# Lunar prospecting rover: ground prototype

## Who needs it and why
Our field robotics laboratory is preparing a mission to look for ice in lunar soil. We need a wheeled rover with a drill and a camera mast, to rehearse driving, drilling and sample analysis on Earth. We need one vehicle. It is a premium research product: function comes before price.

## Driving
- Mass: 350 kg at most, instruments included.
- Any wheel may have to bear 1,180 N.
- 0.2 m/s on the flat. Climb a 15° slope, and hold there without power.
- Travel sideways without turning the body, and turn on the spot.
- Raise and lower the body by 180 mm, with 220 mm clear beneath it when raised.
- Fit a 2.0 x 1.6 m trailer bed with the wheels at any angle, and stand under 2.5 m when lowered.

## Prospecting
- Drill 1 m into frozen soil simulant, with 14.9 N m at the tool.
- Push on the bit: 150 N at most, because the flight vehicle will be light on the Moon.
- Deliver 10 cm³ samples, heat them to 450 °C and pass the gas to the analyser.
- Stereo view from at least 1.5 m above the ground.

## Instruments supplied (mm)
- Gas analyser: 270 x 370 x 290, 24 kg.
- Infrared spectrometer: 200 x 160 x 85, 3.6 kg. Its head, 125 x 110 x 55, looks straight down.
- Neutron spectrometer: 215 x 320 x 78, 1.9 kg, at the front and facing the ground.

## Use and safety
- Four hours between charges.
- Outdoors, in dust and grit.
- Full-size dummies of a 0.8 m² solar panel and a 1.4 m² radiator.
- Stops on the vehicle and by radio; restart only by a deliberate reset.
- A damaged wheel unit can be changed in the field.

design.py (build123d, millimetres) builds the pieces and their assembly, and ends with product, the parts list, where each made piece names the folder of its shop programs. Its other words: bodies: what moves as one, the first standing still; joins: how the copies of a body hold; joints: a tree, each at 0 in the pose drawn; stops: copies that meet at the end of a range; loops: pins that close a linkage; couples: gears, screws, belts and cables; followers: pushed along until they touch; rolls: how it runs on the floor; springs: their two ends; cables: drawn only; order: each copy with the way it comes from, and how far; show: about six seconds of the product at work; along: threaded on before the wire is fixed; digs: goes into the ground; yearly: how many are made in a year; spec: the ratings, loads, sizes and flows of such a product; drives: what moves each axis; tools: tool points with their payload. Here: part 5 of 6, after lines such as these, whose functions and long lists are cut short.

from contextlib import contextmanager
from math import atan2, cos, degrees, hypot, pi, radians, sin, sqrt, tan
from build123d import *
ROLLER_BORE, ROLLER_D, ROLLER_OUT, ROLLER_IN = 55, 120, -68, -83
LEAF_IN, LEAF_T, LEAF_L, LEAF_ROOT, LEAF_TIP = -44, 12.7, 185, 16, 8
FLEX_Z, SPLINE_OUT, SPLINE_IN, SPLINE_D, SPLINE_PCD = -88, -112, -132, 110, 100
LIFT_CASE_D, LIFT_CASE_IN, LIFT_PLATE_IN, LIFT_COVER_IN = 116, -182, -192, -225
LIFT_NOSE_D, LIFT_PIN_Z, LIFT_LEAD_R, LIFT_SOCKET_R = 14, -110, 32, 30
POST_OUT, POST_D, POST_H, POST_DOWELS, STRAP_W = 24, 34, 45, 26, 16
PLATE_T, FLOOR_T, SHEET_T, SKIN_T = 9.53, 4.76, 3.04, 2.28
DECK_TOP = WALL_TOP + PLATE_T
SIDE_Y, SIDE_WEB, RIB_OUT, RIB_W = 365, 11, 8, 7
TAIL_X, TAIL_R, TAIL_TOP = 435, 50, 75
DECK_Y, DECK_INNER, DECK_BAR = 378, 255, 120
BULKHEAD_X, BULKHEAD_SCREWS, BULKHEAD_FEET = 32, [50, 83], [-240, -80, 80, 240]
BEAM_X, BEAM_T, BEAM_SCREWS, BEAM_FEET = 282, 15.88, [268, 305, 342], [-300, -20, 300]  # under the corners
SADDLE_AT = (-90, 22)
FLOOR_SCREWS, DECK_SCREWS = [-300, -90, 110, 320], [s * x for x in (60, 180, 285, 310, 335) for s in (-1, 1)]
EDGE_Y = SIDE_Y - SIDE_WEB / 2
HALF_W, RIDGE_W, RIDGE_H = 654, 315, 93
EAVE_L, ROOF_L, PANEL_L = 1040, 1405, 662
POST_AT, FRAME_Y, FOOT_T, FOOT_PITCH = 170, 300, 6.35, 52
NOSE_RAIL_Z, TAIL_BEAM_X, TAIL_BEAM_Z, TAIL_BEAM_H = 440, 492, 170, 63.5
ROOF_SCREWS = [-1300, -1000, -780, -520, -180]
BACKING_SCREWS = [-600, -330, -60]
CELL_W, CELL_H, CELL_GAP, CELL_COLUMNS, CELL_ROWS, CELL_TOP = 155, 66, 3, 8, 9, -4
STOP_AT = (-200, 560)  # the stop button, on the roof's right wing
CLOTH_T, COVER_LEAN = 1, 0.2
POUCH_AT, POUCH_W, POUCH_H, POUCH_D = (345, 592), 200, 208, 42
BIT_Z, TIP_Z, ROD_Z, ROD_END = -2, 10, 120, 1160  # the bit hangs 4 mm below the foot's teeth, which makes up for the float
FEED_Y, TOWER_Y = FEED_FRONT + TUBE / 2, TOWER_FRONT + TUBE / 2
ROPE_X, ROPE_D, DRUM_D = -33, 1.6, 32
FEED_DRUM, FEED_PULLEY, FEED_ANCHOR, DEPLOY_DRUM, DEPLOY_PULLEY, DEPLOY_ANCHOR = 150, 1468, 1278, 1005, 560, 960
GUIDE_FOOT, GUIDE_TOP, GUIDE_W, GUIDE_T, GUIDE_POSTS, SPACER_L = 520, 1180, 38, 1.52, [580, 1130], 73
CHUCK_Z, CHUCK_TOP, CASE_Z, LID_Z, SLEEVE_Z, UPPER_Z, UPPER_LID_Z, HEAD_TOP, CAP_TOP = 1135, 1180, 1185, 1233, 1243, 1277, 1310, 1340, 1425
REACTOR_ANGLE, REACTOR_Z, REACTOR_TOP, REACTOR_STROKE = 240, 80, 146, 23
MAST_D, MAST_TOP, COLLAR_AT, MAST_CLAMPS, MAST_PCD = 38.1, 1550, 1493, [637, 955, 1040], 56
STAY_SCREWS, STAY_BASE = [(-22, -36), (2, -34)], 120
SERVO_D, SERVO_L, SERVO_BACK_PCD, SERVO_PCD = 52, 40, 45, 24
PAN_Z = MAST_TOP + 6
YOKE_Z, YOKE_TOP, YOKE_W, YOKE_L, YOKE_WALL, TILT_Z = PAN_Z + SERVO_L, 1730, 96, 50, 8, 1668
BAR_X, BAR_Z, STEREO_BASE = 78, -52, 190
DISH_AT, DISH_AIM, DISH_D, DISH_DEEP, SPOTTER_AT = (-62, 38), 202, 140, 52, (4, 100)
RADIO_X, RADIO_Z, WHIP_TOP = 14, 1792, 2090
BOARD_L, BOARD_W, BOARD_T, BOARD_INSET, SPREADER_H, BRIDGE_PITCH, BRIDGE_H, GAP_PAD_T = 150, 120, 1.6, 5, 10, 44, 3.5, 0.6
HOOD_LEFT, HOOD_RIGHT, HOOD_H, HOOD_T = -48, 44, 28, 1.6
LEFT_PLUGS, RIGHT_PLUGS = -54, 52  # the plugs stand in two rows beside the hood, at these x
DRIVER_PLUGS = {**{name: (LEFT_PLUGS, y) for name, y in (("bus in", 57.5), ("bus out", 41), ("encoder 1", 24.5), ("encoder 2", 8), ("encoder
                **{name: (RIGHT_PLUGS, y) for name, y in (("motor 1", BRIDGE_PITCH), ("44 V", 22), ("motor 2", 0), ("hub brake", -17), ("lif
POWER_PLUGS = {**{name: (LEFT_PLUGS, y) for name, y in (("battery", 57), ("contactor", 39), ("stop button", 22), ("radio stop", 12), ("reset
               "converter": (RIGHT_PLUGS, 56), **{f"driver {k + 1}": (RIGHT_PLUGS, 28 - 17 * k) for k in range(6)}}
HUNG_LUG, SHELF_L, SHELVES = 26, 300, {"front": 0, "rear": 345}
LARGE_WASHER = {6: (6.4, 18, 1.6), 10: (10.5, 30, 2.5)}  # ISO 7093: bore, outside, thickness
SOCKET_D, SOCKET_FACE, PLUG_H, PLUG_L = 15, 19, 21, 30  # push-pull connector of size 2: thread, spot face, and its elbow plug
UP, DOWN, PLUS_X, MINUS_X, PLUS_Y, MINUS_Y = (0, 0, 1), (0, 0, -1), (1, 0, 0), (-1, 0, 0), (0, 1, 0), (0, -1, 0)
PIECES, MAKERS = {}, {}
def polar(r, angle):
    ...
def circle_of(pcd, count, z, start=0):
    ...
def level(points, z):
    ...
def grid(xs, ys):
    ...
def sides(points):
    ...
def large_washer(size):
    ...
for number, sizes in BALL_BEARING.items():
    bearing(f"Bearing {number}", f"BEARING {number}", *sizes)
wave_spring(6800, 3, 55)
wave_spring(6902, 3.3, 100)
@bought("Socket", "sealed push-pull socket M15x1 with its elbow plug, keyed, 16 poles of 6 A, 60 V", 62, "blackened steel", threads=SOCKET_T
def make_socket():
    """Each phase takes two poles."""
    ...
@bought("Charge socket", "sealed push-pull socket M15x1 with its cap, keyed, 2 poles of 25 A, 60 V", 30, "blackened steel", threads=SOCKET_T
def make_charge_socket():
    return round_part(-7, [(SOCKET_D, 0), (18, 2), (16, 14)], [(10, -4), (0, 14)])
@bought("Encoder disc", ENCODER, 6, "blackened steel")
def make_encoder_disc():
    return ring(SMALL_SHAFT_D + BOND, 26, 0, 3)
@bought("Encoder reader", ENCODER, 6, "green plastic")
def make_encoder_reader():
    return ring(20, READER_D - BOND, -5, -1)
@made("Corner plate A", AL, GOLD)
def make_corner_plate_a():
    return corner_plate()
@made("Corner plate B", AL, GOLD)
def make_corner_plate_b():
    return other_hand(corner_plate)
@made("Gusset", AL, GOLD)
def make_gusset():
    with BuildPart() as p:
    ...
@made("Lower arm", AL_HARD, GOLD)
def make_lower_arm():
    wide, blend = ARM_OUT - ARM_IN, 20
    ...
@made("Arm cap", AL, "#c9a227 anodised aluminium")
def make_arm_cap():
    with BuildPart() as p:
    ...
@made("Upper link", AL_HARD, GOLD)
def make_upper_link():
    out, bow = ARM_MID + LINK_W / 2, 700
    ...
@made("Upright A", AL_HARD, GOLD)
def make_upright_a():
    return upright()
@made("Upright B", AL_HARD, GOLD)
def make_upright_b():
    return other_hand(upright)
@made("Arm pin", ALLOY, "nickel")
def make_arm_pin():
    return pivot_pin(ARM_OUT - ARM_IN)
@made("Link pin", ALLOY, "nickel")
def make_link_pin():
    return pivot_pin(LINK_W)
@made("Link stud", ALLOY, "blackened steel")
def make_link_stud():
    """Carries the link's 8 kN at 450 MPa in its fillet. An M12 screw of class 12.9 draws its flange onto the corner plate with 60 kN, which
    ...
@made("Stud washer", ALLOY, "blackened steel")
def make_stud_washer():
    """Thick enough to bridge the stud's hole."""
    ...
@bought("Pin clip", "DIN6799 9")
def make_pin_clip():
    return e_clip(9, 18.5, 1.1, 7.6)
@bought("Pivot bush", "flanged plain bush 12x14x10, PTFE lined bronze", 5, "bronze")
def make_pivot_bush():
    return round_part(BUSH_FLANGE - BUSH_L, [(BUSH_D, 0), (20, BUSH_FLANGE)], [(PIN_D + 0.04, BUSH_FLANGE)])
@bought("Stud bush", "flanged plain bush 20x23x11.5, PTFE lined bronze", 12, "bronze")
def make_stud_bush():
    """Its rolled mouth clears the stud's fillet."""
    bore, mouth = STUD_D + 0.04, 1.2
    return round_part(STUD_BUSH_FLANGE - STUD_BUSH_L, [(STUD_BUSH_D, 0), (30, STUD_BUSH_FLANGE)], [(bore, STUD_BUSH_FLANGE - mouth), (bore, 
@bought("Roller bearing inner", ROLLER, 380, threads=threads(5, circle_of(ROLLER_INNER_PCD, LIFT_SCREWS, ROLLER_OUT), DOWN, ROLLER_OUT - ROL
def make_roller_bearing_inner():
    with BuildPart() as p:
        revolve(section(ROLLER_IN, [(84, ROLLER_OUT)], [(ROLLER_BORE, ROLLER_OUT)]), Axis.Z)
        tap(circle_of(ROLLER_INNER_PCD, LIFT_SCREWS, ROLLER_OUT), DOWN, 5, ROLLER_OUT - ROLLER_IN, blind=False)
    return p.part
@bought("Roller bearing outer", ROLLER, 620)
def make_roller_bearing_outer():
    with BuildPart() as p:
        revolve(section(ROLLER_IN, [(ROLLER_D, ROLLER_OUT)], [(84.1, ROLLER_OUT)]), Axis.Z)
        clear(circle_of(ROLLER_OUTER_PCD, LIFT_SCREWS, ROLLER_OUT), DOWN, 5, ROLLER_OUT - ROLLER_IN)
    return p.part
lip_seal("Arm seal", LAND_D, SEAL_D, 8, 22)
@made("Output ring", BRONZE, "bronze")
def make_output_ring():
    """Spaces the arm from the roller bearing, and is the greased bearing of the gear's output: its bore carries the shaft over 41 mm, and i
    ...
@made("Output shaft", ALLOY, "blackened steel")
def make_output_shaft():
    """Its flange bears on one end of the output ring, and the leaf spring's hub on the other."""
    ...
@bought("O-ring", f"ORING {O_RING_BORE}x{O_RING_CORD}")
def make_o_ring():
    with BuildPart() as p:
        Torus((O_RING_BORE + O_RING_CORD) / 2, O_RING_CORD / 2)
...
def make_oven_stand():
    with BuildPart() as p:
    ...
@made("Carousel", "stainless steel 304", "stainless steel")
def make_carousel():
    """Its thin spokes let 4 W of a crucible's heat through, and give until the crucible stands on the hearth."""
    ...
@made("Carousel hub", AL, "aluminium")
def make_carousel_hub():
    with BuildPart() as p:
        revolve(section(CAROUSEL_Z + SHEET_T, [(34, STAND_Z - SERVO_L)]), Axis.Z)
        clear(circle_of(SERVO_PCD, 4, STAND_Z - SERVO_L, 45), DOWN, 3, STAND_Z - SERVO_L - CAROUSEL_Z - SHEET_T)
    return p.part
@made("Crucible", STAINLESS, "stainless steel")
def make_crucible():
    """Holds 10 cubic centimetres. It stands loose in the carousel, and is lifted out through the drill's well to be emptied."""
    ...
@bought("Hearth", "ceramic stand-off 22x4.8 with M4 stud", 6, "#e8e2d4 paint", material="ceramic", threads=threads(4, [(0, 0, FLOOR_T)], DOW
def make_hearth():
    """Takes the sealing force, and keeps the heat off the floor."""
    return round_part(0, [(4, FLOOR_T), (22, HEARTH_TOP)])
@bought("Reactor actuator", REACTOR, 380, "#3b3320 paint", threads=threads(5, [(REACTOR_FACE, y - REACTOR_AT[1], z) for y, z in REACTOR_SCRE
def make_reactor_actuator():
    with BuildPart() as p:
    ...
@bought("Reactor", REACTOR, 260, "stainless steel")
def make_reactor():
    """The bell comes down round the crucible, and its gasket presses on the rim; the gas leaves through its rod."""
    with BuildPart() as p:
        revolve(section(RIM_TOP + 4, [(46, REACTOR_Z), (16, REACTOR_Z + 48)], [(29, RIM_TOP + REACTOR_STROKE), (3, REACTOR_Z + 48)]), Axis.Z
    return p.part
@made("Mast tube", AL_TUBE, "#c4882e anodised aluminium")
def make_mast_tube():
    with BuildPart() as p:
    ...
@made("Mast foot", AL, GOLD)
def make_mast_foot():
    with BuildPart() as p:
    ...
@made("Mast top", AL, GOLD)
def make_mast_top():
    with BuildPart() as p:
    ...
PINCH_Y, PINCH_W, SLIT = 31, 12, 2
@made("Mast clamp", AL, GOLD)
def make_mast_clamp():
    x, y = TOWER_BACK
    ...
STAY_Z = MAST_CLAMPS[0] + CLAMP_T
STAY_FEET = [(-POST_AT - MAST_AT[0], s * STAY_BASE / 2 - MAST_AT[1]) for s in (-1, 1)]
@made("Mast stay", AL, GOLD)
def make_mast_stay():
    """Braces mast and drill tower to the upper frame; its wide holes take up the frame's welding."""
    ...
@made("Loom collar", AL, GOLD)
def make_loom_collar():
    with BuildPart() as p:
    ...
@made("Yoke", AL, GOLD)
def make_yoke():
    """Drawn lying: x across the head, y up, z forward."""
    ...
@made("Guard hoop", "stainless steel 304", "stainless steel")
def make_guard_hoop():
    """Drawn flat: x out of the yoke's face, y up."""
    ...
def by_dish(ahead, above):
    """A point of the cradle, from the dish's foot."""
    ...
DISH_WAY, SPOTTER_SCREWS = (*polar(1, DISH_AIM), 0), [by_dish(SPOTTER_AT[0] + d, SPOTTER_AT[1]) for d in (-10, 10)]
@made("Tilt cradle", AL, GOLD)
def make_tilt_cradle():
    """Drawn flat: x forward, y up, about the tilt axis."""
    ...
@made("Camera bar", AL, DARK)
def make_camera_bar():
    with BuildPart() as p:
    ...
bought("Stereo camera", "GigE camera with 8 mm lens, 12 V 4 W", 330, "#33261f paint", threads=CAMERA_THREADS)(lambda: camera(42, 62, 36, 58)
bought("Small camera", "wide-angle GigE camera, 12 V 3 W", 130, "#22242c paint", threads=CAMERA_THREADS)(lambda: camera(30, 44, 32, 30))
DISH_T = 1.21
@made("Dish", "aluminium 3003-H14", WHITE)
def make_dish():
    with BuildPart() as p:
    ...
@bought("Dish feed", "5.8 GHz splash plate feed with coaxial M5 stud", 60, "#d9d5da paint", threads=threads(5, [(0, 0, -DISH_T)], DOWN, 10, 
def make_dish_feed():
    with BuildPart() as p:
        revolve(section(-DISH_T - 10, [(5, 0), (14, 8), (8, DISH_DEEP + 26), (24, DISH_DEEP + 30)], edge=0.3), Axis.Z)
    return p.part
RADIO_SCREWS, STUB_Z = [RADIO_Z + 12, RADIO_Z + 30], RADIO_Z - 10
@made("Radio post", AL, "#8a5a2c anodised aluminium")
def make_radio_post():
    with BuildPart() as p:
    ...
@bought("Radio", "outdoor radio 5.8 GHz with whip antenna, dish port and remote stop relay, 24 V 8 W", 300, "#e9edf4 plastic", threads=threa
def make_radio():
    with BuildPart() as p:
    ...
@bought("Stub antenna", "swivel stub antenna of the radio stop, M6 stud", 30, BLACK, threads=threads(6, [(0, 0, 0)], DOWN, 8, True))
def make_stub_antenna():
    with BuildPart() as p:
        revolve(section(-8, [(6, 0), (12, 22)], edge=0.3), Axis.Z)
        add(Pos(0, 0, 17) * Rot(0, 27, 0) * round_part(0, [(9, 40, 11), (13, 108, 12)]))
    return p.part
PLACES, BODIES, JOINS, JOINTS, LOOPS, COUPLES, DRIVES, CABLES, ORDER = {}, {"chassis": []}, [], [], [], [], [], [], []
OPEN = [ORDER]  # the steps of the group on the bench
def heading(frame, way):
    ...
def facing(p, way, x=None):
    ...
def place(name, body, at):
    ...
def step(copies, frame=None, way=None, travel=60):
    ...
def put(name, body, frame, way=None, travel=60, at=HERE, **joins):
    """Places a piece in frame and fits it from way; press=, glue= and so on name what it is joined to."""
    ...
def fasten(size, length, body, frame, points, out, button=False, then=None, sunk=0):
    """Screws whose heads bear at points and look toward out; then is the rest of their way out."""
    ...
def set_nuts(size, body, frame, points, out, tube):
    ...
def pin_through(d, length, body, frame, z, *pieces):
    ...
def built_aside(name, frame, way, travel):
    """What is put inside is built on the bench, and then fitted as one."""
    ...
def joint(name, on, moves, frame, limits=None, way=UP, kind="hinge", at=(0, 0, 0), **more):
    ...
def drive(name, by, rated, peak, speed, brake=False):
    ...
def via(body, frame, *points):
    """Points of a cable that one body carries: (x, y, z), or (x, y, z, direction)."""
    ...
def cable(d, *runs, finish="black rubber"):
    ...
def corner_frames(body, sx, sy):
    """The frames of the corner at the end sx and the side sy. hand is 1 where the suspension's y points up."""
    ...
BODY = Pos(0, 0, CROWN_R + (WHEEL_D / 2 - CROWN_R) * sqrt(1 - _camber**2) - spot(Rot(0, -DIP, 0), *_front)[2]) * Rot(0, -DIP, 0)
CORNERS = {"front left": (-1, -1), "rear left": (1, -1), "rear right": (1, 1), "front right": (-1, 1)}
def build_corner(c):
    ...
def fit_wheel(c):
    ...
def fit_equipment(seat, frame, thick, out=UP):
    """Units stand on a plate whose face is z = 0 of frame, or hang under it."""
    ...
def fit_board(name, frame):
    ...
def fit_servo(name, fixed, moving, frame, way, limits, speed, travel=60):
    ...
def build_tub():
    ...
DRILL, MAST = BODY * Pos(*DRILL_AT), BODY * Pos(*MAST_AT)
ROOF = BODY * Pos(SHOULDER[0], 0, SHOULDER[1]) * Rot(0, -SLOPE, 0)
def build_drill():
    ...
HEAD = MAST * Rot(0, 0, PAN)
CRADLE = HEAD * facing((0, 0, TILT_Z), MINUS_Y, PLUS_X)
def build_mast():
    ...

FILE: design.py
def build_mast_head():
    put("Loom collar", "chassis", MAST, UP, 70, Pos(0, 0, COLLAR_AT), clamp="Mast tube-1")
    fasten(5, 25, "chassis", MAST, [(PINCH_W, PINCH_Y, COLLAR_AT + 19)], PLUS_X)
    with built_aside("mast head", MAST, UP, 40):
        top = put("Mast top", "chassis", MAST)
        by = [place("Servo", "chassis", MAST * Pos(0, 0, PAN_Z)), place("Servo output", "yoke", HEAD * Pos(0, 0, PAN_Z))]
        step(by, MAST, UP, 10)
        joint("pan", "chassis", "yoke", MAST, [-170, 170], at=(0, 0, YOKE_Z - 6))
        drive("pan", by, 5, 11, 30)
        fasten(3, 12, "chassis", MAST, circle_of(SERVO_BACK_PCD, 4, MAST_TOP, 45), DOWN)
        yoke = put("Yoke", "yoke", HEAD, UP, 10, facing((0, 0, 0), PLUS_X, PLUS_Y))
        put("Guard hoop", "yoke", HEAD, PLUS_X, 15, facing((YOKE_L / 2, (YOKE_WALL - YOKE_W) / 2, 0), MINUS_Y, PLUS_X), glue=yoke)
        fasten(3, 12, "yoke", HEAD, circle_of(SERVO_PCD, 4, YOKE_Z + YOKE_WALL, 45), UP)
        put("Small camera", "yoke", HEAD, MINUS_Y, 10, facing((-4, -YOKE_W / 2, YOKE_Z + 20), PLUS_Y, MINUS_X))
        fasten(3, 12, "yoke", HEAD, [(x, YOKE_WALL - YOKE_W / 2, YOKE_Z + 20) for x in (-14, 6)], PLUS_Y)
        post = HEAD * Pos(RADIO_X, 0)
        put("Radio post", "yoke", post, UP, 10)
        fasten(6, 25, "yoke", post, [(0, 0, YOKE_TOP - 12)], DOWN)
        with built_aside("cradle", HEAD, MINUS_X, 0):
            fit_servo("tilt", "yoke", "cradle", CRADLE * Pos(0, 0, -SERVO_L), None, [-20, 30], 30)
            put("Tilt cradle", "cradle", CRADLE, UP, 10)
            fasten(3, 16, "cradle", CRADLE, circle_of(SERVO_PCD, 4, PLATE_T, 45), UP)
        OPEN[-1][-1]["travel"] = 150
        fasten(3, 12, "yoke", CRADLE, circle_of(SERVO_BACK_PCD, 4, -YOKE_W / 2, 45), DOWN)
        bar = CRADLE * facing((BAR_X, BAR_Z, PLATE_T / 2), PLUS_Y, PLUS_X)
        put("Camera bar", "cradle", bar, DOWN, 10)
        fasten(4, 12, "cradle", bar, [(s * 12, 0, -FLOOR_T) for s in (-1, 1)], DOWN)
        for y in (-STEREO_BASE / 2, STEREO_BASE / 2):
            put("Stereo camera", "cradle", bar, DOWN, 10, Pos(0, y, -FLOOR_T))
            fasten(3, 10, "cradle", bar, [(x, y, 0) for x in (-10, 10)], UP)
        dish = CRADLE * facing((*by_dish(DISH_T, 0), PLATE_T / 2), DISH_WAY)
        put("Dish", "cradle", dish, UP, 70)
        put("Dish feed", "cradle", dish, UP, 20)
        put("Small camera", "cradle", CRADLE, UP, 10, facing((*by_dish(*SPOTTER_AT), PLATE_T), DOWN, DISH_WAY))
        fasten(3, 14, "cradle", CRADLE, level(SPOTTER_SCREWS, 0), DOWN)
        put("Radio", "yoke", post, MINUS_Y, 10)
        fasten(4, 25, "yoke", post, [(0, 7, z) for z in RADIO_SCREWS], PLUS_Y)
        put("Stub antenna", "yoke", post, PLUS_X, 12, facing((11, 0, STUB_Z), PLUS_X, UP))
    pin_through(6, 40, "chassis", MAST, MAST_TOP - 15, "Mast tube-1", top)


def build_frame():
    """TIG welded in a jig, then drilled to suit deck, shelves, roof and panel, and painted."""
    def weld(name, y, way, *onto):
        (x0, z0), (x1, z1) = MEMBERS[name][:2]
        return put(name, "chassis", BODY, way, 40, facing((x0, y, z0), MINUS_Y, (x1 - x0, 0, z1 - z0)), weld=onto)

    def cross(name, x, z, half, way, *onto):
        return put(name, "chassis", ROOF, way, 40, facing((x, -half, z), UP, PLUS_Y), weld=onto)

    with built_aside("upper frame", BODY, UP, 1500):
        rails = [weld("Roof rail", -RAIL_Y, None)]
        tubes = [cross("Cross tube", x, -H, RAIL_Y - H, UP, rails[0]) for x in CROSS_AT]
        rails.append(weld("Roof rail", RAIL_Y, PLUS_Y, *tubes))
        edges = [weld("Panel rail", s * RAIL_Y, (0, s, 0), rail) for s, rail in zip((-1, 1), rails)]
        sill = cross("Cross tube", BEHIND, H - PANEL_L, RAIL_Y - H, PLUS_X, *edges)
        longerons, hangers, front_posts = [], [], []
        for s, rail, edge in zip((-1, 1), rails, edges):
            y, out = s * FRAME_Y, (0, s, 0)
            weld("Corner brace", s * RAIL_Y, out, rail, edge)
            risers = [put("Riser", "chassis", ROOF, out, 40, facing((x, y, 0), PLUS_Y, UP), weld=tube) for x, tube in zip(CROSS_AT, tubes)]
            longerons.append(weld("Longeron", y, out, *risers))
            posts = [weld(name, y, out, tube) for name, tube in zip(("Front post", "Rear post"), tubes)]
            for x, post in zip((-POST_AT, POST_AT), posts):
                put("Post foot", "chassis", BODY, DOWN, 10, Pos(x, y, DECK_TOP), weld=post)
            weld("Shelf rail", y, out, *posts)
            front_posts.append(posts[0])
            hangers.append(weld("Hanger", y, out, weld("Panel strut", y, out, posts[1], sill)))
            weld("Nose rail", y, out, posts[0], weld("Nose strut", y, out, longerons[-1]))
        cross("Nose tube", 20 + H - ROOF_L, RIDGE_H - H, FRAME_Y - H, UP, *longerons)
        brace = put("Stay tube", "chassis", BODY, MINUS_X, 40, facing((-POST_AT, H - FRAME_Y, STAY_Z - H), UP, PLUS_Y), weld=front_posts)
        put("Tail beam", "chassis", BODY, DOWN, 10, facing((TAIL_BEAM_X, -FRAME_Y - H, TAIL_BEAM_Z + TAIL_BEAM_H / 2), UP, PLUS_Y), weld=hangers)
    fasten(6, 16, "chassis", BODY, level(POST_FEET, DECK_TOP + FOOT_T), UP)
    stay = MAST * Pos(0, 0, STAY_Z)
    set_nuts(6, "chassis", stay, level(STAY_FEET, 0), UP, brace)
    put("Mast stay", "chassis", stay, UP, 20)
    fasten(6, 20, "chassis", stay, level(STAY_SCREWS, PLATE_T), UP)
    for at in STAY_FEET:
        put(large_washer(6), "chassis", stay, UP, 10, Pos(*at, PLATE_T))
    fasten(6, 25, "chassis", stay, level(STAY_FEET, PLATE_T + LARGE_WASHER[6][2]), UP)
    for side, s in ((1, -1), (2, 1)):
        y = s * FRAME_Y
        set_nuts(4, "chassis", ROOF, [(x, y, RIDGE_H) for x in ROOF_SCREWS], UP, f"Longeron-{side}")
        set_nuts(4, "chassis", ROOF, [(-SKIN_T, s * RAIL_Y, z) for z in BACKING_SCREWS], PLUS_X, f"Panel rail-{side}")
        set_nuts(4, "chassis", BODY, [on_nose(x, y) for x in NOSE_SCREWS], NOSE_OUT, f"Nose strut-{side}")
        for x, tube in zip(SHELVES.values(), ("Shelf rail", "Panel strut")):
            set_nuts(4, "chassis", BODY, [(x + d, y, SHELF_Z + H) for d in (-100, 100)], UP, f"{tube}-{side}")
    for which, name in (("front", "Payload shelf"), ("rear", "Avionics shelf")):
        top = BODY * Pos(SHELVES[which], 0, SHELF_Z + H + FLOOR_T)
        with built_aside(name.lower(), BODY, UP, 0):
            put(name, "chassis", top, at=Pos(0, 0, -FLOOR_T))
            fit_equipment(which, top, FLOOR_T)
            for board, at in zip(("Driver board", "Driver board", "Power board"), SHELF_BOARDS if which == "rear" else ()):
                fit_board(board, top * Pos(*at))
        OPEN[-1][-1] = {"put": [f"@{name.lower()}"], "path": [heading(BODY, (0, 0, 30)), heading(BODY, (0, -1000, 0))]}
        for s in (-1, 1):
            fasten(4, 16, "chassis", top, [(x, s * FRAME_Y, 0) for x in (-100, 100)], UP, then=(0, s * 400, 0))
    return tubes


def build_skin(tubes):
    with built_aside("roof", BODY, UP, 900):
        put("Radiator roof", "chassis", ROOF)
        button = ROOF * facing(STOP_SEAT, WING_OUT)
        put("Stop button", "chassis", button, UP, 50, Pos(0, 0, SKIN_T))
        put("Button nut", "chassis", button, DOWN, 40)
    fasten(4, 12, "chassis", ROOF, sides([(x, FRAME_Y, RIDGE_H + SKIN_T) for x in ROOF_SCREWS]), UP, button=True)
    face = ROOF * facing((0, 0, 0), PLUS_X, PLUS_Y)
    with built_aside("panel", face, UP, 30):
        backing = put("Panel backing", "chassis", face)
        put("Window plate", "chassis", face, DOWN, 10, glue=backing)
        slots = grid(range(CELL_COLUMNS), range(CELL_ROWS)) + [(2, -1), (3, -1)]
        cells = [place("Dummy cell", "chassis", face * Pos((i + 0.5 - CELL_COLUMNS / 2) * CELL_W, CELL_TOP - (j + 0.5) * CELL_H)) for i, j in slots]
        step(cells, face, UP, 10)
        JOINS.extend([cell, backing, "glue"] for cell in cells)
    fasten(4, 12, "chassis", face, level(grid((-RAIL_Y, RAIL_Y), BACKING_SCREWS), 0), UP, button=True)
    put("Nose cover", "chassis", BODY, (-1, 0, -0.3), 60)
    tray = BODY * facing(on_nose(sum(NOSE_SCREWS) / 2, 0, CLOTH_T), NOSE_OUT, (NOSE_WAY.X, 0, NOSE_WAY.Y))
    with built_aside("neutron spectrometer", tray, UP, 20):
        put("Neutron tray", "chassis", tray)
        for s in (-1, 1):
            put("Neutron bracket", "chassis", tray, UP, 10, facing((0, s * NEUTRON_FEET[-1][1] + PLATE_T / 2, PLATE_T), MINUS_Y, PLUS_X))
        fasten(4, 12, "chassis", tray, level(NEUTRON_FEET, 4.5), DOWN)
        hung = BODY * facing(NEUTRON_SEAT, DOWN, MINUS_X)
        put("Neutron spectrometer", "chassis", hung, UP, 10)
        for s in (-1, 1):
            fasten(4, 16, "chassis", hung, [(x, y, -NEUTRON_LUG) for x, y in NEUTRON_FEET if s * y > 0], DOWN, then=(0, s * 200, 0))
    fasten(4, 20, "chassis", BODY, [on_nose(x, y, CLOTH_T + PLATE_T) for x, y in grid(NOSE_SCREWS, (-FRAME_Y, FRAME_Y))], NOSE_OUT, button=True)
    with built_aside("left cover", BODY, MINUS_Y, 30):
        cover = put("Left cover", "chassis", BODY, glue=["Deck-1", *tubes[:2]])
        out = Vector(0, -1, -COVER_LEAN).normalized()
        put("Pouch", "chassis", BODY * facing(Vector(on_cover(*POUCH_AT)) + out * CLOTH_T, out, PLUS_X), UP, 10, sew=cover)
    put("Right cover", "chassis", BODY, PLUS_Y, 30, glue=["Deck-1", *tubes[:2]])


build_tub()
with built_aside("deck", BODY, UP, 400):
    put("Deck", "chassis", BODY)
    for _at in CORNER_BOARDS:
        fit_board("Driver board", BODY * Pos(*_at, DECK_TOP))
    build_drill()
    build_mast()
fasten(5, 20, "chassis", BODY, sides([(x, EDGE_Y, DECK_TOP) for x in DECK_SCREWS]), UP)
fasten(6, 25, "chassis", BODY, level(sides(grid((-BEAM_X, BEAM_X), BEAM_SCREWS)), DECK_TOP), UP)
for _corner in CORNERS:
    build_corner(_corner)
    fit_wheel(_corner)
build_skin(build_frame())
build_mast_head()


# ---------------------------------------------------------------- cables

BOARD_TOP = SPREADER_H + BOARD_T
SHELF_TOP, DECK_BOARD = SHELF_Z + H + FLOOR_T, DECK_TOP + BOARD_TOP
SHELF_BOARD = SHELF_TOP + BOARD_TOP
GAP_X = (SHELF_L / 2 + SHELVES["rear"] - SHELF_L / 2) / 2  # between the shelves


def inside(*points):
    return via("chassis", BODY, *points)


def lid(name, x, y, way=DOWN, copy=0):
    """A plug in the top of a bought unit, from its middle."""
    *_, size, seat, places, _ = EQUIPMENT[name]
    return places[copy][0] + SHELVES.get(seat, 0) + x, places[copy][1] + y, size[2] + (SHELF_TOP if seat in SHELVES else FLOOR_T), way


def on_board(board, name, way=UP):
    """A plug, and a point over it that clears the hood. board: a corner's place, or 0 for the winches' board, 1 for the drill head's, 2 for the power board."""
    x, y, z = (*board, DECK_BOARD) if board in CORNER_BOARDS else (SHELF_BOARDS[board][0] + SHELVES["rear"], SHELF_BOARDS[board][1], SHELF_BOARD)
    dx, dy = (POWER_PLUGS if board == 2 else DRIVER_PLUGS)[name]
    return inside((x + dx, y + dy, z, way), (x + dx, y + dy, z + HOOD_H - 6, way))[::way[2]]


def branch(d, start, loom=-1, at=2, **finish):
    """Cores that leave a loom at one of its points."""
    body, point, _ = CABLES[loom]["through"][at]
    cable(d, start, [(body, Vector(point), None)], **finish)


def motor_loom(d, board, channel, *runs):
    """From a channel's terminal to its motor, with a branch from its encoder socket."""
    cable(d, on_board(board, f"motor {channel}"), *runs)
    branch(3, on_board(board, f"encoder {channel}"))


def wire_corner(c, outlet):
    sx, sy = CORNERS[c]
    hand, drop, base, upright, king, knuckle, hub = corner_frames(BODY, sx, sy)
    arm = base * Rot(0, 0, -hand * drop)
    here = lambda *points: inside(*((sx * x, sy * y, *rest) for x, y, *rest in points))
    level_with = lambda body, frame, *points: via(body, frame, *((x, hand * y, *rest) for x, y, *rest in points))
    x, y = CORNER_BOARDS[-1]
    board = (sx * x, sy * y)
    motor_loom(7, board, 1, here((x + 40 + 38 * sx, y + 22, 203)), via("chassis", base, (-LIFT_SOCKET_R - PLUG_L, 0, LIFT_COVER_IN - PLUG_H, PLUS_X)))
    branch(2.5, on_board(board, "lift brake"), -2)
    cable(3, on_board(board, "angle"), here((x + 20, y + 60, 195)), via("chassis", base, (-86, 0, -135), (-ROLLER_D / 2 - 3, 0, SPLINE_OUT + 6, PLUS_X)))

    def leg(n):
        """Over the gear housing, between the links, and behind the lower arm."""
        return (here((x + 30 - n, y + 75, 210)) + level_with("chassis", base, (-72 - n / 3, 36, -128 - n), (-25, 70, -100 - n), (45, 60, -88 - n))
                + level_with(f"{c} arm", arm, (105, 36, -66 - n), (160, 16, -62 - n)))

    cable(3, on_board(board, "load cell"), leg(13), via(f"{c} arm", arm, (LEAF_L - 6, hand * 4, -72), (LEAF_L, 0, LOAD_PIN_END, UP)))
    side = -hand * sx  # the sockets of steering and hub look forward
    plug_r = STEER_SOCKET_R + PLUG_H
    tails = (via(f"{c} knuckle", knuckle, (-48, 14 * side, 0), (-38, 42 * side, -42), (-10, plug_r * side, -80), (0, plug_r * side, STEER_SOCKET_Z + PLUG_L, DOWN)),
             via(f"{c} knuckle", knuckle, (-56, 18 * side, 6), (-50, 56 * side, -36), (-18, 78 * side, -80)) + via(f"{c} knuckle", hub, (-HUB_SOCKET_R - PLUG_H, 0, HUB_SOCKET_Z - PLUG_L, UP)))
    for n, tail, channel in zip((0, 6.5), tails, (3, 2)):
        strap = hand * (n - 3.25)
        motor_loom(6, board, channel, leg(n), level_with(f"{c} arm", arm, (220, -14, -58 - n)), level_with(f"{c} upright", upright, (-8, -52, -58 - n), (12, -84, -58 - n)),
                   via(f"{c} upright", king, (3.5, strap, POST_H + 4, DOWN), (3.5, strap, POST_H - STRAP_W - 2, DOWN), (-16, strap, 7, MINUS_X)), tail)
    branch(2.5, on_board(board, "hub brake"), -2)
    lane, across = GAP_X + 9 * sx, SHELF_BOARDS[2][1] + POWER_PLUGS[outlet][1]
    cable(7, on_board(2, outlet), inside((SHELVES["rear"] - 60, across, SHELF_BOARD + 62), (lane + 22, across, SHELF_BOARD + 56), (lane, across, SHELF_TOP, DOWN), (lane - 25, sy * 60 + 70, 245),
                                         (sx * x + 30, sy * 125 + 22, 215)), on_board(board, "44 V", DOWN))


def wire_drill():
    """Each slide hangs between two ropes: one winds onto the capstan as the other winds off. The one that lifts starts at the inner flange."""
    stage, head = "drill stage", "drill head"

    def wound(body, y, drum, s, turns, hole):
        """Onto the capstan toward s, round it, and into a hole at its back."""
        side, away, count = -1 if turns % 1 else 1, 1 if hole == ROPE_HOLES[0] else -1, round(4 * turns)
        points = []
        for k in range(count + 1):
            across, up = polar(1, 90 * k)
            points.append((-hole - away * ROPE_D * (count - k) / 4, y + side * across * DRUM_D / 2, drum + s * up * DRUM_D / 2, (0, -side * up, s * across)))
        return points[0], via(body, DRILL, *points[1:], (-hole, y + BALL_R + BALL_SEAT / 2, drum, MINUS_Y))

    # Last in each row: turns and hole of the rope that runs straight to the capstan, and of the one that goes round the pulley
    for name, fixed, moving, y, drum, pulley, anchor, ropes in (("deployment", "chassis", stage, TOWER_Y, DEPLOY_DRUM, DEPLOY_PULLEY, DEPLOY_ANCHOR, zip((6.5, 3), ROPE_HOLES)),
                                                                ("feed", stage, head, FEED_Y, FEED_DRUM, FEED_PULLEY, FEED_ANCHOR, zip((3.5, 12), ROPE_HOLES[::-1]))):
        r, s = DRUM_D / 2, 1 if drum > pulley else -1
        end = lambda way: via(moving, DRILL, (ROPE_X, y - r, anchor + way * 4, (0, 0, way)))
        turn = (via(fixed, DRILL, (ROPE_X, y - r, pulley, (0, 0, -s))) + via(f"{name} pulley", DRILL, (ROPE_X, y, pulley - s * r, PLUS_Y))
                + via(fixed, DRILL, (ROPE_X, y + r, pulley, (0, 0, s))))
        for run, rope in zip((end(s), end(-s) + turn), ropes):
            meets, coils = wound(f"{name} capstan", y, drum, s, *rope)
            cable(ROPE_D, run, via(fixed, DRILL, meets), coils, finish="stainless steel")

    def trunk(n, z=0):
        """From the boards, past the gas analyser, to the drill's tower."""
        return inside((GAP_X + 20, 100 + n, 400 + z), (60, 112 + n, 430 + z), (-150, 112 + n, 430 + z))

    middle = -SIDE - SPACER_L - GUIDE_W / 2

    def guided(n):
        return via("chassis", DRILL, (40, 265 + n, 420), (-70, 245 + n, 380)) + via(stage, DRILL, (middle + n, 170, 400), (middle + n, FEED_Y + 12, 470), (middle + n, FEED_Y, GUIDE_FOOT + 30, UP))

    def trailing(n):
        """Up the guide, and in a hanging loop to the head."""
        x = middle + n
        return (via(stage, DRILL, (x, FEED_Y, GUIDE_TOP, UP), (x, FEED_Y - 24, GUIDE_TOP + 24, MINUS_Y), (x, FEED_Y - 48, GUIDE_TOP, DOWN), (x, FEED_Y - 48, 660, DOWN), (middle + 25, FEED_Y - 48, 635 + n, PLUS_X))
                + via(head, DRILL, (middle + 50 - n, FEED_Y - 48, CASE_Z - 40, UP)))

    def slack(n):
        """Down to the deck, and in a hanging loop to the stage: long enough for the whole deployment."""
        return (via("chassis", DRILL, (132 + n, 210, 400), (132 + n, 196, 235, DOWN), (132 + n, 170, 205, MINUS_Y), (132 + n, 144, 235, UP))
                + via(stage, DRILL, (120 + n, 140, 400, UP)))

    cable(1.5, via("auger", DRILL, (0, 0, ROD_Z + TIP_SPIGOT, UP), (0, 0, CHUCK_Z - 30, UP), (0, 5.6, AUGER_BOLT - 2, UP), (0, 4.5, ROD_END - 7, UP)))
    cable(1.5, via("auger", DRILL, (0, 6.3, ROD_END + 6, UP), (0, 6.3, SLEEVE_Z - 5, UP)), via("quill", DRILL, (0, 11, SLEEVE_Z, PLUS_Y), (0, 16, SLEEVE_Z + 2, UP)))
    hammer_top = (*BLOW_AT, HEAD_TOP + 96, DOWN)
    motor_loom(6, 1, 2, inside((420, 70, 400)), trunk(0, 8), guided(0), trailing(0),
               via(head, DRILL, (-62, 42, 1260), (-84, 30, 1350), (-100, 4, 1425), (-82, -12, 1470), hammer_top))
    motor_loom(6, 1, 1, inside((420, 95, 400)), trunk(7, 8), guided(7), trailing(7),
               via(head, DRILL, (-68, 44, 1250), (-40, 48, 1320), (10, 46, 1375), (44, 26, 1410), (*TURN_AT, SLEEVE_Z + 132, DOWN)))
    cable(3, on_board(1, "probe"), inside((400, 50, 400)), trunk(-6, 8), guided(-6), trailing(-6), via(head, DRILL, (-62, 28, 1235), (-52, 6, SLEEVE_Z + 21), (-31.5, 0, SLEEVE_Z + 24, PLUS_X)))
    cable(3, on_board(1, "load cell"), inside((320, 50, 400)), trunk(-10, 8), guided(-10), trailing(-10), via(head, DRILL, (-54, 56, 1250), (ROPE_X - 4.6, 62, FEED_ANCHOR, PLUS_X)))
    cable(3, on_board(0, "load cell"), inside((215, 40, 390)), trunk(-14, 8), guided(-14),
          via(stage, DRILL, (middle - 12, FEED_Y + 4, 860, UP), (-92, TOWER_Y - 14, 940), (-SIDE - SKIN_T - FOOT_T - 16, TOWER_Y - DRUM_D / 2, DEPLOY_ANCHOR, PLUS_X)))
    motor_loom(5, 0, 2, inside((290, 75, 385)), trunk(0), via("chassis", DRILL, (110, 150, 500), (84, 104, 650), (62, 114, 800), (84, TOWER_Y, DEPLOY_DRUM - 40), (SIDE + 42, TOWER_Y, DEPLOY_DRUM, MINUS_X)))
    motor_loom(5, 0, 1, inside((290, 95, 385)), trunk(7), slack(0), via(stage, DRILL, (90, 112, 432), (56, 92, 380), (SIDE + 21.5, FEED_Y, FEED_DRUM + 83, DOWN)))
    # Limit switches: the lower and the upper one of each slide
    for n, (body, y, rail, runs) in enumerate((("chassis", TOWER_Y, DEPLOY_RAIL, ([(27, 102, 412), (29, 107, 365)], [(49, 123, 470), (30, 102, 560, UP), (30, 102, 877), (29, 107, 925)])),
                                               (stage, FEED_Y, FEED_RAIL, ([(80, 95, 440), (60, 60, 380), (52, 58, 250, DOWN), (52, 58, 140, DOWN), (38, 64, 118)],
                                                                           [(69, 81, 470), (36, 72, 560, UP), (36, 72, 1297), (29, 66, 1345)])))):
        for k, (z, run) in enumerate(zip((rail[0] - 8, rail[1] + 8), runs)):
            lane = -6 - 6 * n - 3 * k
            cable(2.5, on_board(0, "limit switches"), inside((215, 60 + lane, 385)), trunk(lane), slack(-6 - 3 * k) if n else via("chassis", DRILL, (90, 180, 430)),
                  via(body, DRILL, *run, (15, y - H - 7, z, MINUS_X)))


def wire_mast():
    """One sleeved loom winds up the mast, and fans out into leads under the head.
    These are cut 200 mm longer than drawn, to follow the pan"""
    turns = [(48, 34, 700), (48, 34, 960), (46, 0, 1068), (32, -70, 1110), (30, -146, 1157), (40, -246, 1203), (58, -326, 1246), (40, -410, 1285), (29, -506, 1320),
             (29, -596, 1368), (29, -686, 1415), (30, -770, 1458), (74, -836, 1482)]
    loom = via("chassis", MAST, *((*polar(r, angle), z) for r, angle, z in turns))
    cable(15, inside(lid("Computer", -90, 90, UP), (200, 40, 540), (60, 170, 520), (-200, 170, 520)), loom)
    branch(4, on_board(2, "servos") + inside((190, 168, 470)))
    # The radio stop's contact leaves the loom over the roof
    branch(3, on_board(2, "radio stop") + inside((180, 205, 490), (-200, 195, 545)) + via("chassis", MAST, (36, 30, 770), (52, 0, 860), (104, -10, 940), (70, -4, 1010)), -2, 6, finish="#9a7b52 plastic")
    fan, y = loom[-1:], -YOKE_W / 2
    cable(4, fan, via("chassis", MAST, (-66, -56, 1520), (-34, -34, 1562), (*polar(SERVO_D / 2, 225), PAN_Z + 12, (1, 1, 0))))
    cable(4, fan, via("yoke", HEAD, (-72, -58, 1545), (-72, -74, 1590), (-48, y - 42, YOKE_Z + 18), (14, y - 49, YOKE_Z + 20), (38, y - 32, YOKE_Z + 20, PLUS_Y), (18, y - 15, YOKE_Z + 20, MINUS_X)))
    cable(4, fan, via("yoke", HEAD, (-62, -20, 1540), (-48, 30, 1610), (-44, 24, TILT_Z - 10), (-SERVO_D / 2, 24, TILT_Z, PLUS_X)))
    cable(4, fan, via("yoke", HEAD, (-56, -40, 1550), (-36, -36, 1640), (-32, -34, 1730), (4, -29, 1762), (RADIO_X - 4, -29, RADIO_Z, UP)))
    for s in (-1, 1):
        eye = s * STEREO_BASE / 2 - PLATE_T / 2
        cable(4, fan, via("yoke", HEAD, (-52, -20 + s * 30, 1528), (-30, s * 56, 1560)), via("cradle", HEAD, (10, eye, TILT_Z + BAR_Z - 34), (BAR_X - 31, eye, TILT_Z + BAR_Z - 26, PLUS_X)))
    cable(2.5, via("yoke", HEAD, (RADIO_X + 17, -6, STUB_Z, MINUS_Y), (RADIO_X + 15, -24, STUB_Z - 4), (RADIO_X + 12, -34, RADIO_Z, UP)))
    back = tuple(-Vector(DISH_WAY))
    cable(3, via("cradle", CRADLE, (*by_dish(-DISH_T - 9, 0), PLATE_T / 2, back), (*by_dish(-18, 0), PLATE_T / 2, back), (-33, 64, 10)),
          via("yoke", HEAD, (-22, -20, YOKE_TOP + 20), (-6, -34, YOKE_TOP + 12), (RADIO_X - 16, -38, YOKE_TOP + 34), (RADIO_X - 16, -38, RADIO_Z, UP)))  # the dish's coax
    cable(4, via("cradle", CRADLE, (*by_dish(SPOTTER_AT[0] - 22, SPOTTER_AT[1]), PLATE_T + 15, back), (-25, 128, 28)), via("yoke", HEAD, (RADIO_X - 26, -29, RADIO_Z + 8, PLUS_X)))

def wire_body():
    def to_power_board(name, low):
        """Under the avionics shelf, and up between the shelves."""
        y = SHELF_BOARDS[2][1] + POWER_PLUGS[name][1]
        return inside((250, y - 30, low), (GAP_X + 6, y, SHELF_TOP - 12), (GAP_X - 6, y, SHELF_BOARD + 30, UP), (GAP_X + 22, y, SHELF_BOARD + 60, PLUS_X)) + on_board(2, name, DOWN)

    (front, _), (rear, _) = EQUIPMENT["Battery bank"][5]
    long, wide, _ = EQUIPMENT["Battery bank"][3]
    x, (y, z) = TAIL_X - 15, SWITCH_AT
    cable(10, inside((front - 85, wide / 2, 30, PLUS_Y), (SADDLE_AT[0] - 30, SIDE_Y - SIDE_WEB - 15, SADDLE_AT[1], PLUS_X), (SADDLE_AT[0] + 20, SIDE_Y - SIDE_WEB - 15, SADDLE_AT[1], PLUS_X),
                     (BULKHEAD_X - 20, 305, 62, PLUS_X), (BEAM_X + 10, 300, 62, PLUS_X), (385, 285, 68), (x, y + 6, z - 19, UP)))
    cable(10, inside((rear + long / 2, 235, 68, PLUS_X), (BEAM_X + 10, 235, 68, PLUS_X), (385, 252, 72), (x, y - 6, z - 19, UP)))
    cable(10, inside((x, y, z + 19, UP), (424, 240, 192), (415, 185, 205), (370, 165, 245)), to_power_board("battery", 258))
    cable(4, inside((TAIL_X - 27, *RESET_AT, MINUS_X), (392, 200, 156), (365, 150, 235)), to_power_board("reset", 270))
    cable(7, inside(lid("Converter", -25, 30, UP), (325, 65, 235)), to_power_board("24 V", 250))
    cable(4, via("chassis", ROOF * facing(STOP_SEAT, WING_OUT, PLUS_X), (0, -10, -28, MINUS_Y)), via("chassis", ROOF, (STOP_AT[0], 470, -6), (STOP_AT[0], 380, -70)), inside((250, 250, 560)), on_board(2, "stop button", DOWN))
    cable(10, on_board(2, "contactor"), inside((265, 244, 385), (350, 245, 415), lid("Contactor", -20, 40)))
    cable(4, on_board(2, "coil"), inside((260, 195, 385), (350, 180, 400), lid("Contactor", -20, -30)))
    cable(7, on_board(2, "converter"), inside((380, 285, 358), (490, 270, 335), (520, 200, 290), (470, 110, 250), (400, 90, 215), lid("Converter", 0, 70)))
    for board, over in enumerate(([(330, 115, 372)], [(385, 124, 400), (445, 85, 385)])):
        cable(7, on_board(2, f"driver {6 - board}"), inside(*over), on_board(board, "44 V", DOWN))
    # Two CAN chains, each with the stop's 24 V; the last board of each has its terminator's jumper set
    cable(4, inside(lid("Computer", -40, 100, UP), (280, -20, 500), (235, 60, 430)), on_board(0, "bus in", DOWN))
    branch(2.5, on_board(2, "brakes"))
    cable(4, on_board(0, "bus out"), inside((290, 100, 365)), on_board(1, "bus in", DOWN))
    chain = [CORNER_BOARDS[k] for k in (2, 0, 1, 3)]
    cable(4, inside(lid("Computer", -100, 20, UP), (215, -150, 505), (GAP_X, -150, 440), (GAP_X, -140, SHELF_TOP)), on_board(chain[0], "bus in", DOWN))
    branch(2.5, on_board(2, "brakes") + inside((GAP_X + 10, 100, 440), (GAP_X, -110, 470)))
    for a, b in zip(chain, chain[1:]):
        cable(4, on_board(a, "bus out"), inside(((a[0] + b[0]) / 2 + LEFT_PLUGS, (a[1] + b[1]) / 2 + 50, 205)), on_board(b, "bus in", DOWN))
    cable(7, inside(lid("Converter", 0, -60, UP), (420, -70, 235), (505, -80, 262), (522, -90, 340), (505, -100, 480), (460, -110, 505), lid("Computer", 90, 40)))
    cable(10, inside((x, y + 8, z + 19, UP), (427, 254, 200), (412, 205, 196), (375, 185, 165), (340, 200, 105), lid("Charge fuse block", -14, 8)))
    for k, (y, z) in enumerate(sorted(CHARGE_SOCKETS, key=lambda at: (at[0], -at[1]))):
        end = lid("Charge fuse block", 14, 22 * k - 36)
        cable(7, inside((TAIL_X - 2, y, z, MINUS_X), (384, (y + end[1]) / 2, z - 14), end))
    for k, (name, x, y) in enumerate((("Gas analyser", 110, -60), ("Infrared spectrometer", 70, 40), ("Inertial unit", 0, 20))):
        end = lid(name, x, y)
        cable(6, inside(lid("Computer", -95, 60 - 15 * k - 60 * (k == 0), UP), (215, -110 + 25 * k, 540 + 60 * (k == 0)), (end[0] + 55, end[1] - 30 * k, max(end[2] + 45, 470)), end))

    gap = (BEAM_T / 2 - BEAM_X - DECK_INNER) / 2  # between the front beam and the deck

    def forward(n):
        """From the computer down between the shelves, and over the deck to the nose."""
        return inside(lid("Computer", -100, -60 - n, UP), (215, -220 - n, 505), (GAP_X, -220 - n, 440), (GAP_X, -220 - n, SHELF_TOP), (100, -60 - n, 225), (-120, -48 - n, 215), (-235, -48 - n, 195), (gap, -48 - n, 125, DOWN))

    cable(5, forward(0), inside((-258, 10, 75), (-262, 95, 50), (GROMMETS[0][0] - 2, GROMMETS[0][1], 8, DOWN), (GROMMETS[0][0] - 2, GROMMETS[0][1], -4, DOWN), (-264, 95, -24, MINUS_Y)))
    cable(5, forward(6), inside((-240, -25, 75), (-194, -4, 45), (-186, 0, 0, DOWN), (-150, 0, -22, PLUS_X)))
    cable(5, forward(12), via("chassis", BODY * Pos(*CAROUSEL_AT), (34, 66, 72), (*polar(SERVO_D / 2, 55), STAND_Z - 16, (*polar(-1, 55), 0))))
    branch(2.5, on_board(2, "servos") + inside((GAP_X + 14, 100, 446), (GAP_X, -190, 470)))
    reactor = lambda *points: via("chassis", BODY * Pos(*REACTOR_AT), *points)
    cable(5, forward(18)[:-2], inside((-230, -120, 215), (-275, -190, 160)), reactor((*polar(23, 20), REACTOR_TOP - 12, (*polar(-1, 20), 0))))
    branch(4, on_board(2, "reactor") + inside((GAP_X + 18, 100, 452), (GAP_X, -196, 476)), -1)
    cable(5, forward(24)[:-2], inside((-230, -170, 250), (-330, -250, 340), (-560, -235, 500), (*on_nose(*NOSE_LEAD, -20), NOSE_OUT), (*on_nose(*NOSE_LEAD, 20), NOSE_OUT), (NEUTRON_SEAT.X, NOSE_LEAD[1], NEUTRON_SEAT.Z + 25), (NEUTRON_SEAT.X, -NEUTRON_SIZE[1] / 2, NEUTRON_SEAT.Z - 30, PLUS_Y)))
    # The heated gas line, and the infrared head's fibre
    cable(4, reactor((0, 0, REACTOR_TOP, UP), (22, 22, REACTOR_TOP + 26)), inside((-268, -165, 240), (-210, -90, 370), (-135, -70, 400, PLUS_X)), finish="stainless steel")
    cable(3, inside((-256, 95, -34, PLUS_Y), (GROMMETS[0][0] + 2.5, GROMMETS[0][1], -6, UP), (GROMMETS[0][0] + 2.5, GROMMETS[0][1], 20, UP), (gap, 125, 130, UP), (-255, 140, 250), (-195, 190, 335),
                    (-135, 195, 345, PLUS_X)), finish="#c9541e plastic")


for _k, _corner in enumerate(CORNERS, 1):
    wire_corner(_corner, f"driver {_k}")
wire_drill()
wire_mast()
wire_body()

def copies(name):
    piece = MAKERS[name]()
    return [at * piece for at in PLACES[name]]


SHOW_TRIM = {-1: -0.9, 1: 1.2}

if __name__ == "__main__":
    assembly = Compound(children=[
        *copies("Floor"),  # Floor
        *copies("Grommet"),  # Grommet
        *copies("Left side"),  # Left side
        *copies("Right side"),  # Right side
        *copies("Bulkhead"),  # Bulkhead
        *copies("Button screw M5x16"),  # Button screw M5x16
        *copies("Nose wall"),  # Nose wall
        *copies("Tail wall"),  # Tail wall
        *copies("Button screw M5x20"),  # Button screw M5x20
        *copies("Button screw M4x12"),  # Button screw M4x12
        *copies("Connector panel"),  # Connector panel
        *copies("Button screw M4x8"),  # Button screw M4x8
        *copies("Main switch"),  # Main switch
        *copies("Button nut"),  # Button nut
        *copies("Reset button"),  # Reset button
        *copies("Charge socket"),  # Charge socket
        *copies("Cable saddle"),  # Cable saddle
        *copies("Button screw M5x18"),  # Button screw M5x18
        *copies("Infrared head"),  # Infrared head
        *copies("Screw M4x30"),  # Screw M4x30
        *copies("Belly camera"),  # Belly camera
        *copies("Battery bank"),  # Battery bank
        *copies("Button screw M6x12"),  # Button screw M6x12
        *copies("Converter"),  # Converter
        *copies("Charge fuse block"),  # Charge fuse block
        *copies("Hearth"),  # Hearth
        *copies("Oven stand"),  # Oven stand
        *copies("Servo"),  # Servo
        *copies("Servo output"),  # Servo output
        *copies("Screw M3x10"),  # Screw M3x10
        *copies("Carousel hub"),  # Carousel hub
        *copies("Carousel"),  # Carousel
        *copies("Screw M3x30"),  # Screw M3x30
        *copies("Spacer post"),  # Spacer post
        *copies("Screw M5x16"),  # Screw M5x16
        *copies("Crucible"),  # Crucible
        *copies("Front beam"),  # Front beam
        *copies("Reactor actuator"),  # Reactor actuator
        *copies("Reactor"),  # Reactor
        *copies("Screw M5x25"),  # Screw M5x25
        *copies("Rear beam"),  # Rear beam
        *copies("Deck"),  # Deck
        *copies("Heat spreader"),  # Heat spreader
        *copies("Gap pad"),  # Gap pad
        *copies("Driver board"),  # Driver board
        *copies("Board hood"),  # Board hood
        *copies("Screw M3x45"),  # Screw M3x45
        *copies("Drill tower"),  # Drill tower
        *copies("Tower plug"),  # Tower plug
        *copies("Tower cap"),  # Tower cap
        *copies("Mast clamp"),  # Mast clamp
        *copies("Screw M5x12"),  # Screw M5x12
        *copies("Deployment rail"),  # Deployment rail
        *copies("Deployment block"),  # Deployment block
        *copies("End stop"),  # End stop
        *copies("Capstan bush"),  # Capstan bush
        *copies("Rivet nut M4"),  # Rivet nut M4
        *copies("Winch motor"),  # Winch motor
        *copies("Winch shaft"),  # Winch shaft
        *copies("Screw M4x16"),  # Screw M4x16
        *copies("Capstan"),  # Capstan
        *copies("Rope ball"),  # Rope ball
        *copies("Spring pin 3x16"),  # Spring pin 3x16
        *copies("Pulley"),  # Pulley
        *copies("Pulley bolt"),  # Pulley bolt
        *copies("Pulley washer"),  # Pulley washer
        *copies("Pulley nut"),  # Pulley nut
        *copies("Feed column"),  # Feed column
        *copies("Feed rail"),  # Feed rail
        *copies("Feed block"),  # Feed block
        *copies("Lug spacer"),  # Lug spacer
        *copies("Rope lug"),  # Rope lug
        *copies("Button screw M4x20"),  # Button screw M4x20
        *copies("Rope anchor"),  # Rope anchor
        *copies("Screw M5x50"),  # Screw M5x50
        *copies("Cable guide"),  # Cable guide
        *copies("Screw M5x10"),  # Screw M5x10
        *copies("Head carriage"),  # Head carriage
        *copies("Rotary case"),  # Rotary case
        *copies("Dowel 4x10"),  # Dowel 4x10
        *copies("Spindle gear"),  # Spindle gear
        *copies("Bearing 6805 inner"),  # Bearing 6805 inner
        *copies("Bearing 6805 outer"),  # Bearing 6805 outer
        *copies("Spindle"),  # Spindle
        *copies("Probe plug"),  # Probe plug
        *copies("Spindle buffer"),  # Spindle buffer
        *copies("Spindle key"),  # Spindle key
        *copies("Spindle clip"),  # Spindle clip
        *copies("Rotary lid"),  # Rotary lid
        *copies("Rotary motor"),  # Rotary motor
        *copies("Rotary motor shaft"),  # Rotary motor shaft
        *copies("Screw M4x12"),  # Screw M4x12
        *copies("Rotary pinion"),  # Rotary pinion
        *copies("Spring pin 4x20"),  # Spring pin 4x20
        *copies("Anvil sleeve"),  # Anvil sleeve
        *copies("Slip ring stator"),  # Slip ring stator
        *copies("Slip ring rotor"),  # Slip ring rotor
        *copies("Hammer case"),  # Hammer case
        *copies("Screw M4x45"),  # Screw M4x45
        *copies("Screw M4x20"),  # Screw M4x20
        *copies("Hammer cam"),  # Hammer cam
        *copies("Cam bearing inner"),  # Cam bearing inner
        *copies("Cam bearing outer"),  # Cam bearing outer
        *copies("Hammer lid"),  # Hammer lid
        *copies("Hammer bush"),  # Hammer bush
        *copies("Hammer motor"),  # Hammer motor
        *copies("Hammer motor shaft"),  # Hammer motor shaft
        *copies("Hammer gear"),  # Hammer gear
        *copies("Screw M4x40"),  # Screw M4x40
        *copies("Hammer buffer"),  # Hammer buffer
        *copies("Hammer"),  # Hammer
        *copies("Cam follower"),  # Cam follower
        *copies("Hammer key"),  # Hammer key
        *copies("Hammer spring"),  # Hammer spring
        *copies("Spring cap"),  # Spring cap
        *copies("Chuck"),  # Chuck
        *copies("Spring pin 6x50"),  # Spring pin 6x50
        *copies("Screw M3x6"),  # Screw M3x6
        *copies("Auger rod"),  # Auger rod
        *copies("Auger flight"),  # Auger flight
        *copies("Auger tip"),  # Auger tip
        *copies("Temperature probe"),  # Temperature probe
        *copies("Auger bolt"),  # Auger bolt
        *copies("Foot bracket"),  # Foot bracket
        *copies("Drill foot"),  # Drill foot
        *copies("Funnel"),  # Funnel
        *copies("Brush shroud"),  # Brush shroud
        *copies("Brush wheel"),  # Brush wheel
        *copies("Brush bolt"),  # Brush bolt
        *copies("Brush cover"),  # Brush cover
        *copies("Screw M4x35"),  # Screw M4x35
        *copies("Screw M5x40"),  # Screw M5x40
        *copies("Drill bit"),  # Drill bit
        *copies("Screw M6x25"),  # Screw M6x25
        *copies("Mast foot"),  # Mast foot
        *copies("Mast tube"),  # Mast tube
        *copies("Spring pin 6x40"),  # Spring pin 6x40
        *copies("Screw M5x20"),  # Screw M5x20
        *copies("Corner plate B"),  # Corner plate B
        *copies("Arm seal"),  # Arm seal
        *copies("Roller bearing inner"),  # Roller bearing inner
        *copies("Roller bearing outer"),  # Roller bearing outer
        *copies("Angle ring"),  # Angle ring
        *copies("Gear housing"),  # Gear housing
        *copies("Angle reader"),  # Angle reader
        *copies("Output ring"),  # Output ring
        *copies("Output shaft"),  # Output shaft
        *copies("O-ring"),  # O-ring
        *copies("Lift flexspline"),  # Lift flexspline
        *copies("Screw M8x20"),  # Screw M8x20
        *copies("Series spring"),  # Series spring
        *copies("Screw M8x25"),  # Screw M8x25
        *copies("Lift circular spline"),  # Lift circular spline
        *copies("Lift motor housing"),  # Lift motor housing
        *copies("Lift stator"),  # Lift stator
        *copies("Wave spring 6902"),  # Wave spring 6902
        *copies("Lift rotor shaft"),  # Lift rotor shaft
        *copies("Lift rotor"),  # Lift rotor
        *copies("Bearing 6902 inner"),  # Bearing 6902 inner
        *copies("Bearing 6902 outer"),  # Bearing 6902 outer
        *copies("Circlip"),  # Circlip
        *copies("Lift wave generator"),  # Lift wave generator
        *copies("Spring pin 4x26"),  # Spring pin 4x26
        *copies("Lift end plate"),  # Lift end plate
        *copies("Brake magnet"),  # Brake magnet
        *copies("Brake disc"),  # Brake disc
        *copies("Set screw M3x12"),  # Set screw M3x12
        *copies("Encoder disc"),  # Encoder disc
        *copies("Lift cover"),  # Lift cover
        *copies("Encoder reader"),  # Encoder reader
        *copies("Socket"),  # Socket
        *copies("Screw M5x100"),  # Screw M5x100
        *copies("Lower arm"),  # Lower arm
        *copies("Screw M5x70"),  # Screw M5x70
        *copies("Load pin"),  # Load pin
        *copies("Pin keeper"),  # Pin keeper
        *copies("Button screw M4x10"),  # Button screw M4x10
        *copies("Arm cap"),  # Arm cap
        *copies("Gusset"),  # Gusset
        *copies("Link stud"),  # Link stud
        *copies("Stud washer"),  # Stud washer
        *copies("Screw M12x25"),  # Screw M12x25
        *copies("Upper link"),  # Upper link
        *copies("Stud bush"),  # Stud bush
        *copies("Large washer M10"),  # Large washer M10
        *copies("Button screw M10x16"),  # Button screw M10x16
        *copies("Upright B"),  # Upright B
        *copies("Pivot bush"),  # Pivot bush
        *copies("Hardened dowel 5x16"),  # Hardened dowel 5x16
        *copies("Steering head"),  # Steering head
        *copies("Screw M16x65"),  # Screw M16x65
        *copies("Steering housing"),  # Steering housing
        *copies("King bearing inner"),  # King bearing inner
        *copies("King bearing outer"),  # King bearing outer
        *copies("Steering seal"),  # Steering seal
        *copies("Kingpin"),  # Kingpin
        *copies("Hardened dowel 6x12"),  # Hardened dowel 6x12
        *copies("King shim"),  # King shim
        *copies("King retainer"),  # King retainer
        *copies("Steering flexspline"),  # Steering flexspline
        *copies("Steering circular spline"),  # Steering circular spline
        *copies("Hardened dowel 4x18"),  # Hardened dowel 4x18
        *copies("Knuckle"),  # Knuckle
        *copies("Steering stator"),  # Steering stator

        *copies("Steering rotor shaft"),  # Steering rotor shaft
        *copies("Steering rotor"),  # Steering rotor
        *copies("Bearing 6800 inner"),  # Bearing 6800 inner
        *copies("Bearing 6800 outer"),  # Bearing 6800 outer
        *copies("Steering wave generator"),  # Steering wave generator
        *copies("Steering cap"),  # Steering cap
        *copies("Wave spring 6800"),  # Wave spring 6800
        *copies("Screw M4x60"),  # Screw M4x60
        *copies("Screw M6x12"),  # Screw M6x12
        *copies("Loom strap"),  # Loom strap
        *copies("Hub housing"),  # Hub housing
        *copies("Hub stator"),  # Hub stator
        *copies("Hub cap"),  # Hub cap
        *copies("Hub rotor shaft"),  # Hub rotor shaft
        *copies("Hub rotor"),  # Hub rotor
        *copies("Hub brake magnet"),  # Hub brake magnet
        *copies("Hub brake disc"),  # Hub brake disc
        *copies("Planetary sun"),  # Planetary sun
        *copies("Spring pin 3x14"),  # Spring pin 3x14
        *copies("Screw M3x14"),  # Screw M3x14
        *copies("Set screw M3x6"),  # Set screw M3x6
        *copies("Hub shell"),  # Hub shell
        *copies("Wheel bearing inner"),  # Wheel bearing inner
        *copies("Wheel bearing outer"),  # Wheel bearing outer
        *copies("Hub seal"),  # Hub seal
        *copies("Planetary carrier"),  # Planetary carrier
        *copies("Planetary ring"),  # Planetary ring
        *copies("Drive flange"),  # Drive flange
        *copies("Wheel stud"),  # Wheel stud
        *copies("Screw M6x40"),  # Screw M6x40
        *copies("Arm pin"),  # Arm pin
        *copies("Pin clip"),  # Pin clip
        *copies("Link pin"),  # Link pin
        *copies("Screw M6x20"),  # Screw M6x20
        *copies("Wheel rim"),  # Wheel rim
        *copies("Tyre"),  # Tyre
        *copies("Wheel washer"),  # Wheel washer
        *copies("Wheel nut"),  # Wheel nut
        *copies("Corner plate A"),  # Corner plate A
        *copies("Upright A"),  # Upright A
        *copies("Roof rail"),  # Roof rail
        *copies("Cross tube"),  # Cross tube
        *copies("Panel rail"),  # Panel rail
        *copies("Corner brace"),  # Corner brace
        *copies("Riser"),  # Riser
        *copies("Longeron"),  # Longeron
        *copies("Front post"),  # Front post
        *copies("Rear post"),  # Rear post
        *copies("Post foot"),  # Post foot
        *copies("Shelf rail"),  # Shelf rail
        *copies("Panel strut"),  # Panel strut
        *copies("Hanger"),  # Hanger
        *copies("Nose strut"),  # Nose strut
        *copies("Nose rail"),  # Nose rail
        *copies("Nose tube"),  # Nose tube
        *copies("Stay tube"),  # Stay tube
        *copies("Tail beam"),  # Tail beam
        *copies("Screw M6x16"),  # Screw M6x16
        *copies("Rivet nut M6"),  # Rivet nut M6
        *copies("Mast stay"),  # Mast stay
        *copies("Large washer M6"),  # Large washer M6
        *copies("Payload shelf"),  # Payload shelf
        *copies("Gas analyser"),  # Gas analyser
        *copies("Infrared spectrometer"),  # Infrared spectrometer
        *copies("Inertial unit"),  # Inertial unit
        *copies("Avionics shelf"),  # Avionics shelf
        *copies("Computer"),  # Computer
        *copies("Contactor"),  # Contactor
        *copies("Power board"),  # Power board
        *copies("Radiator roof"),  # Radiator roof
        *copies("Stop button"),  # Stop button
        *copies("Panel backing"),  # Panel backing
        *copies("Window plate"),  # Window plate
        *copies("Dummy cell"),  # Dummy cell
        *copies("Nose cover"),  # Nose cover
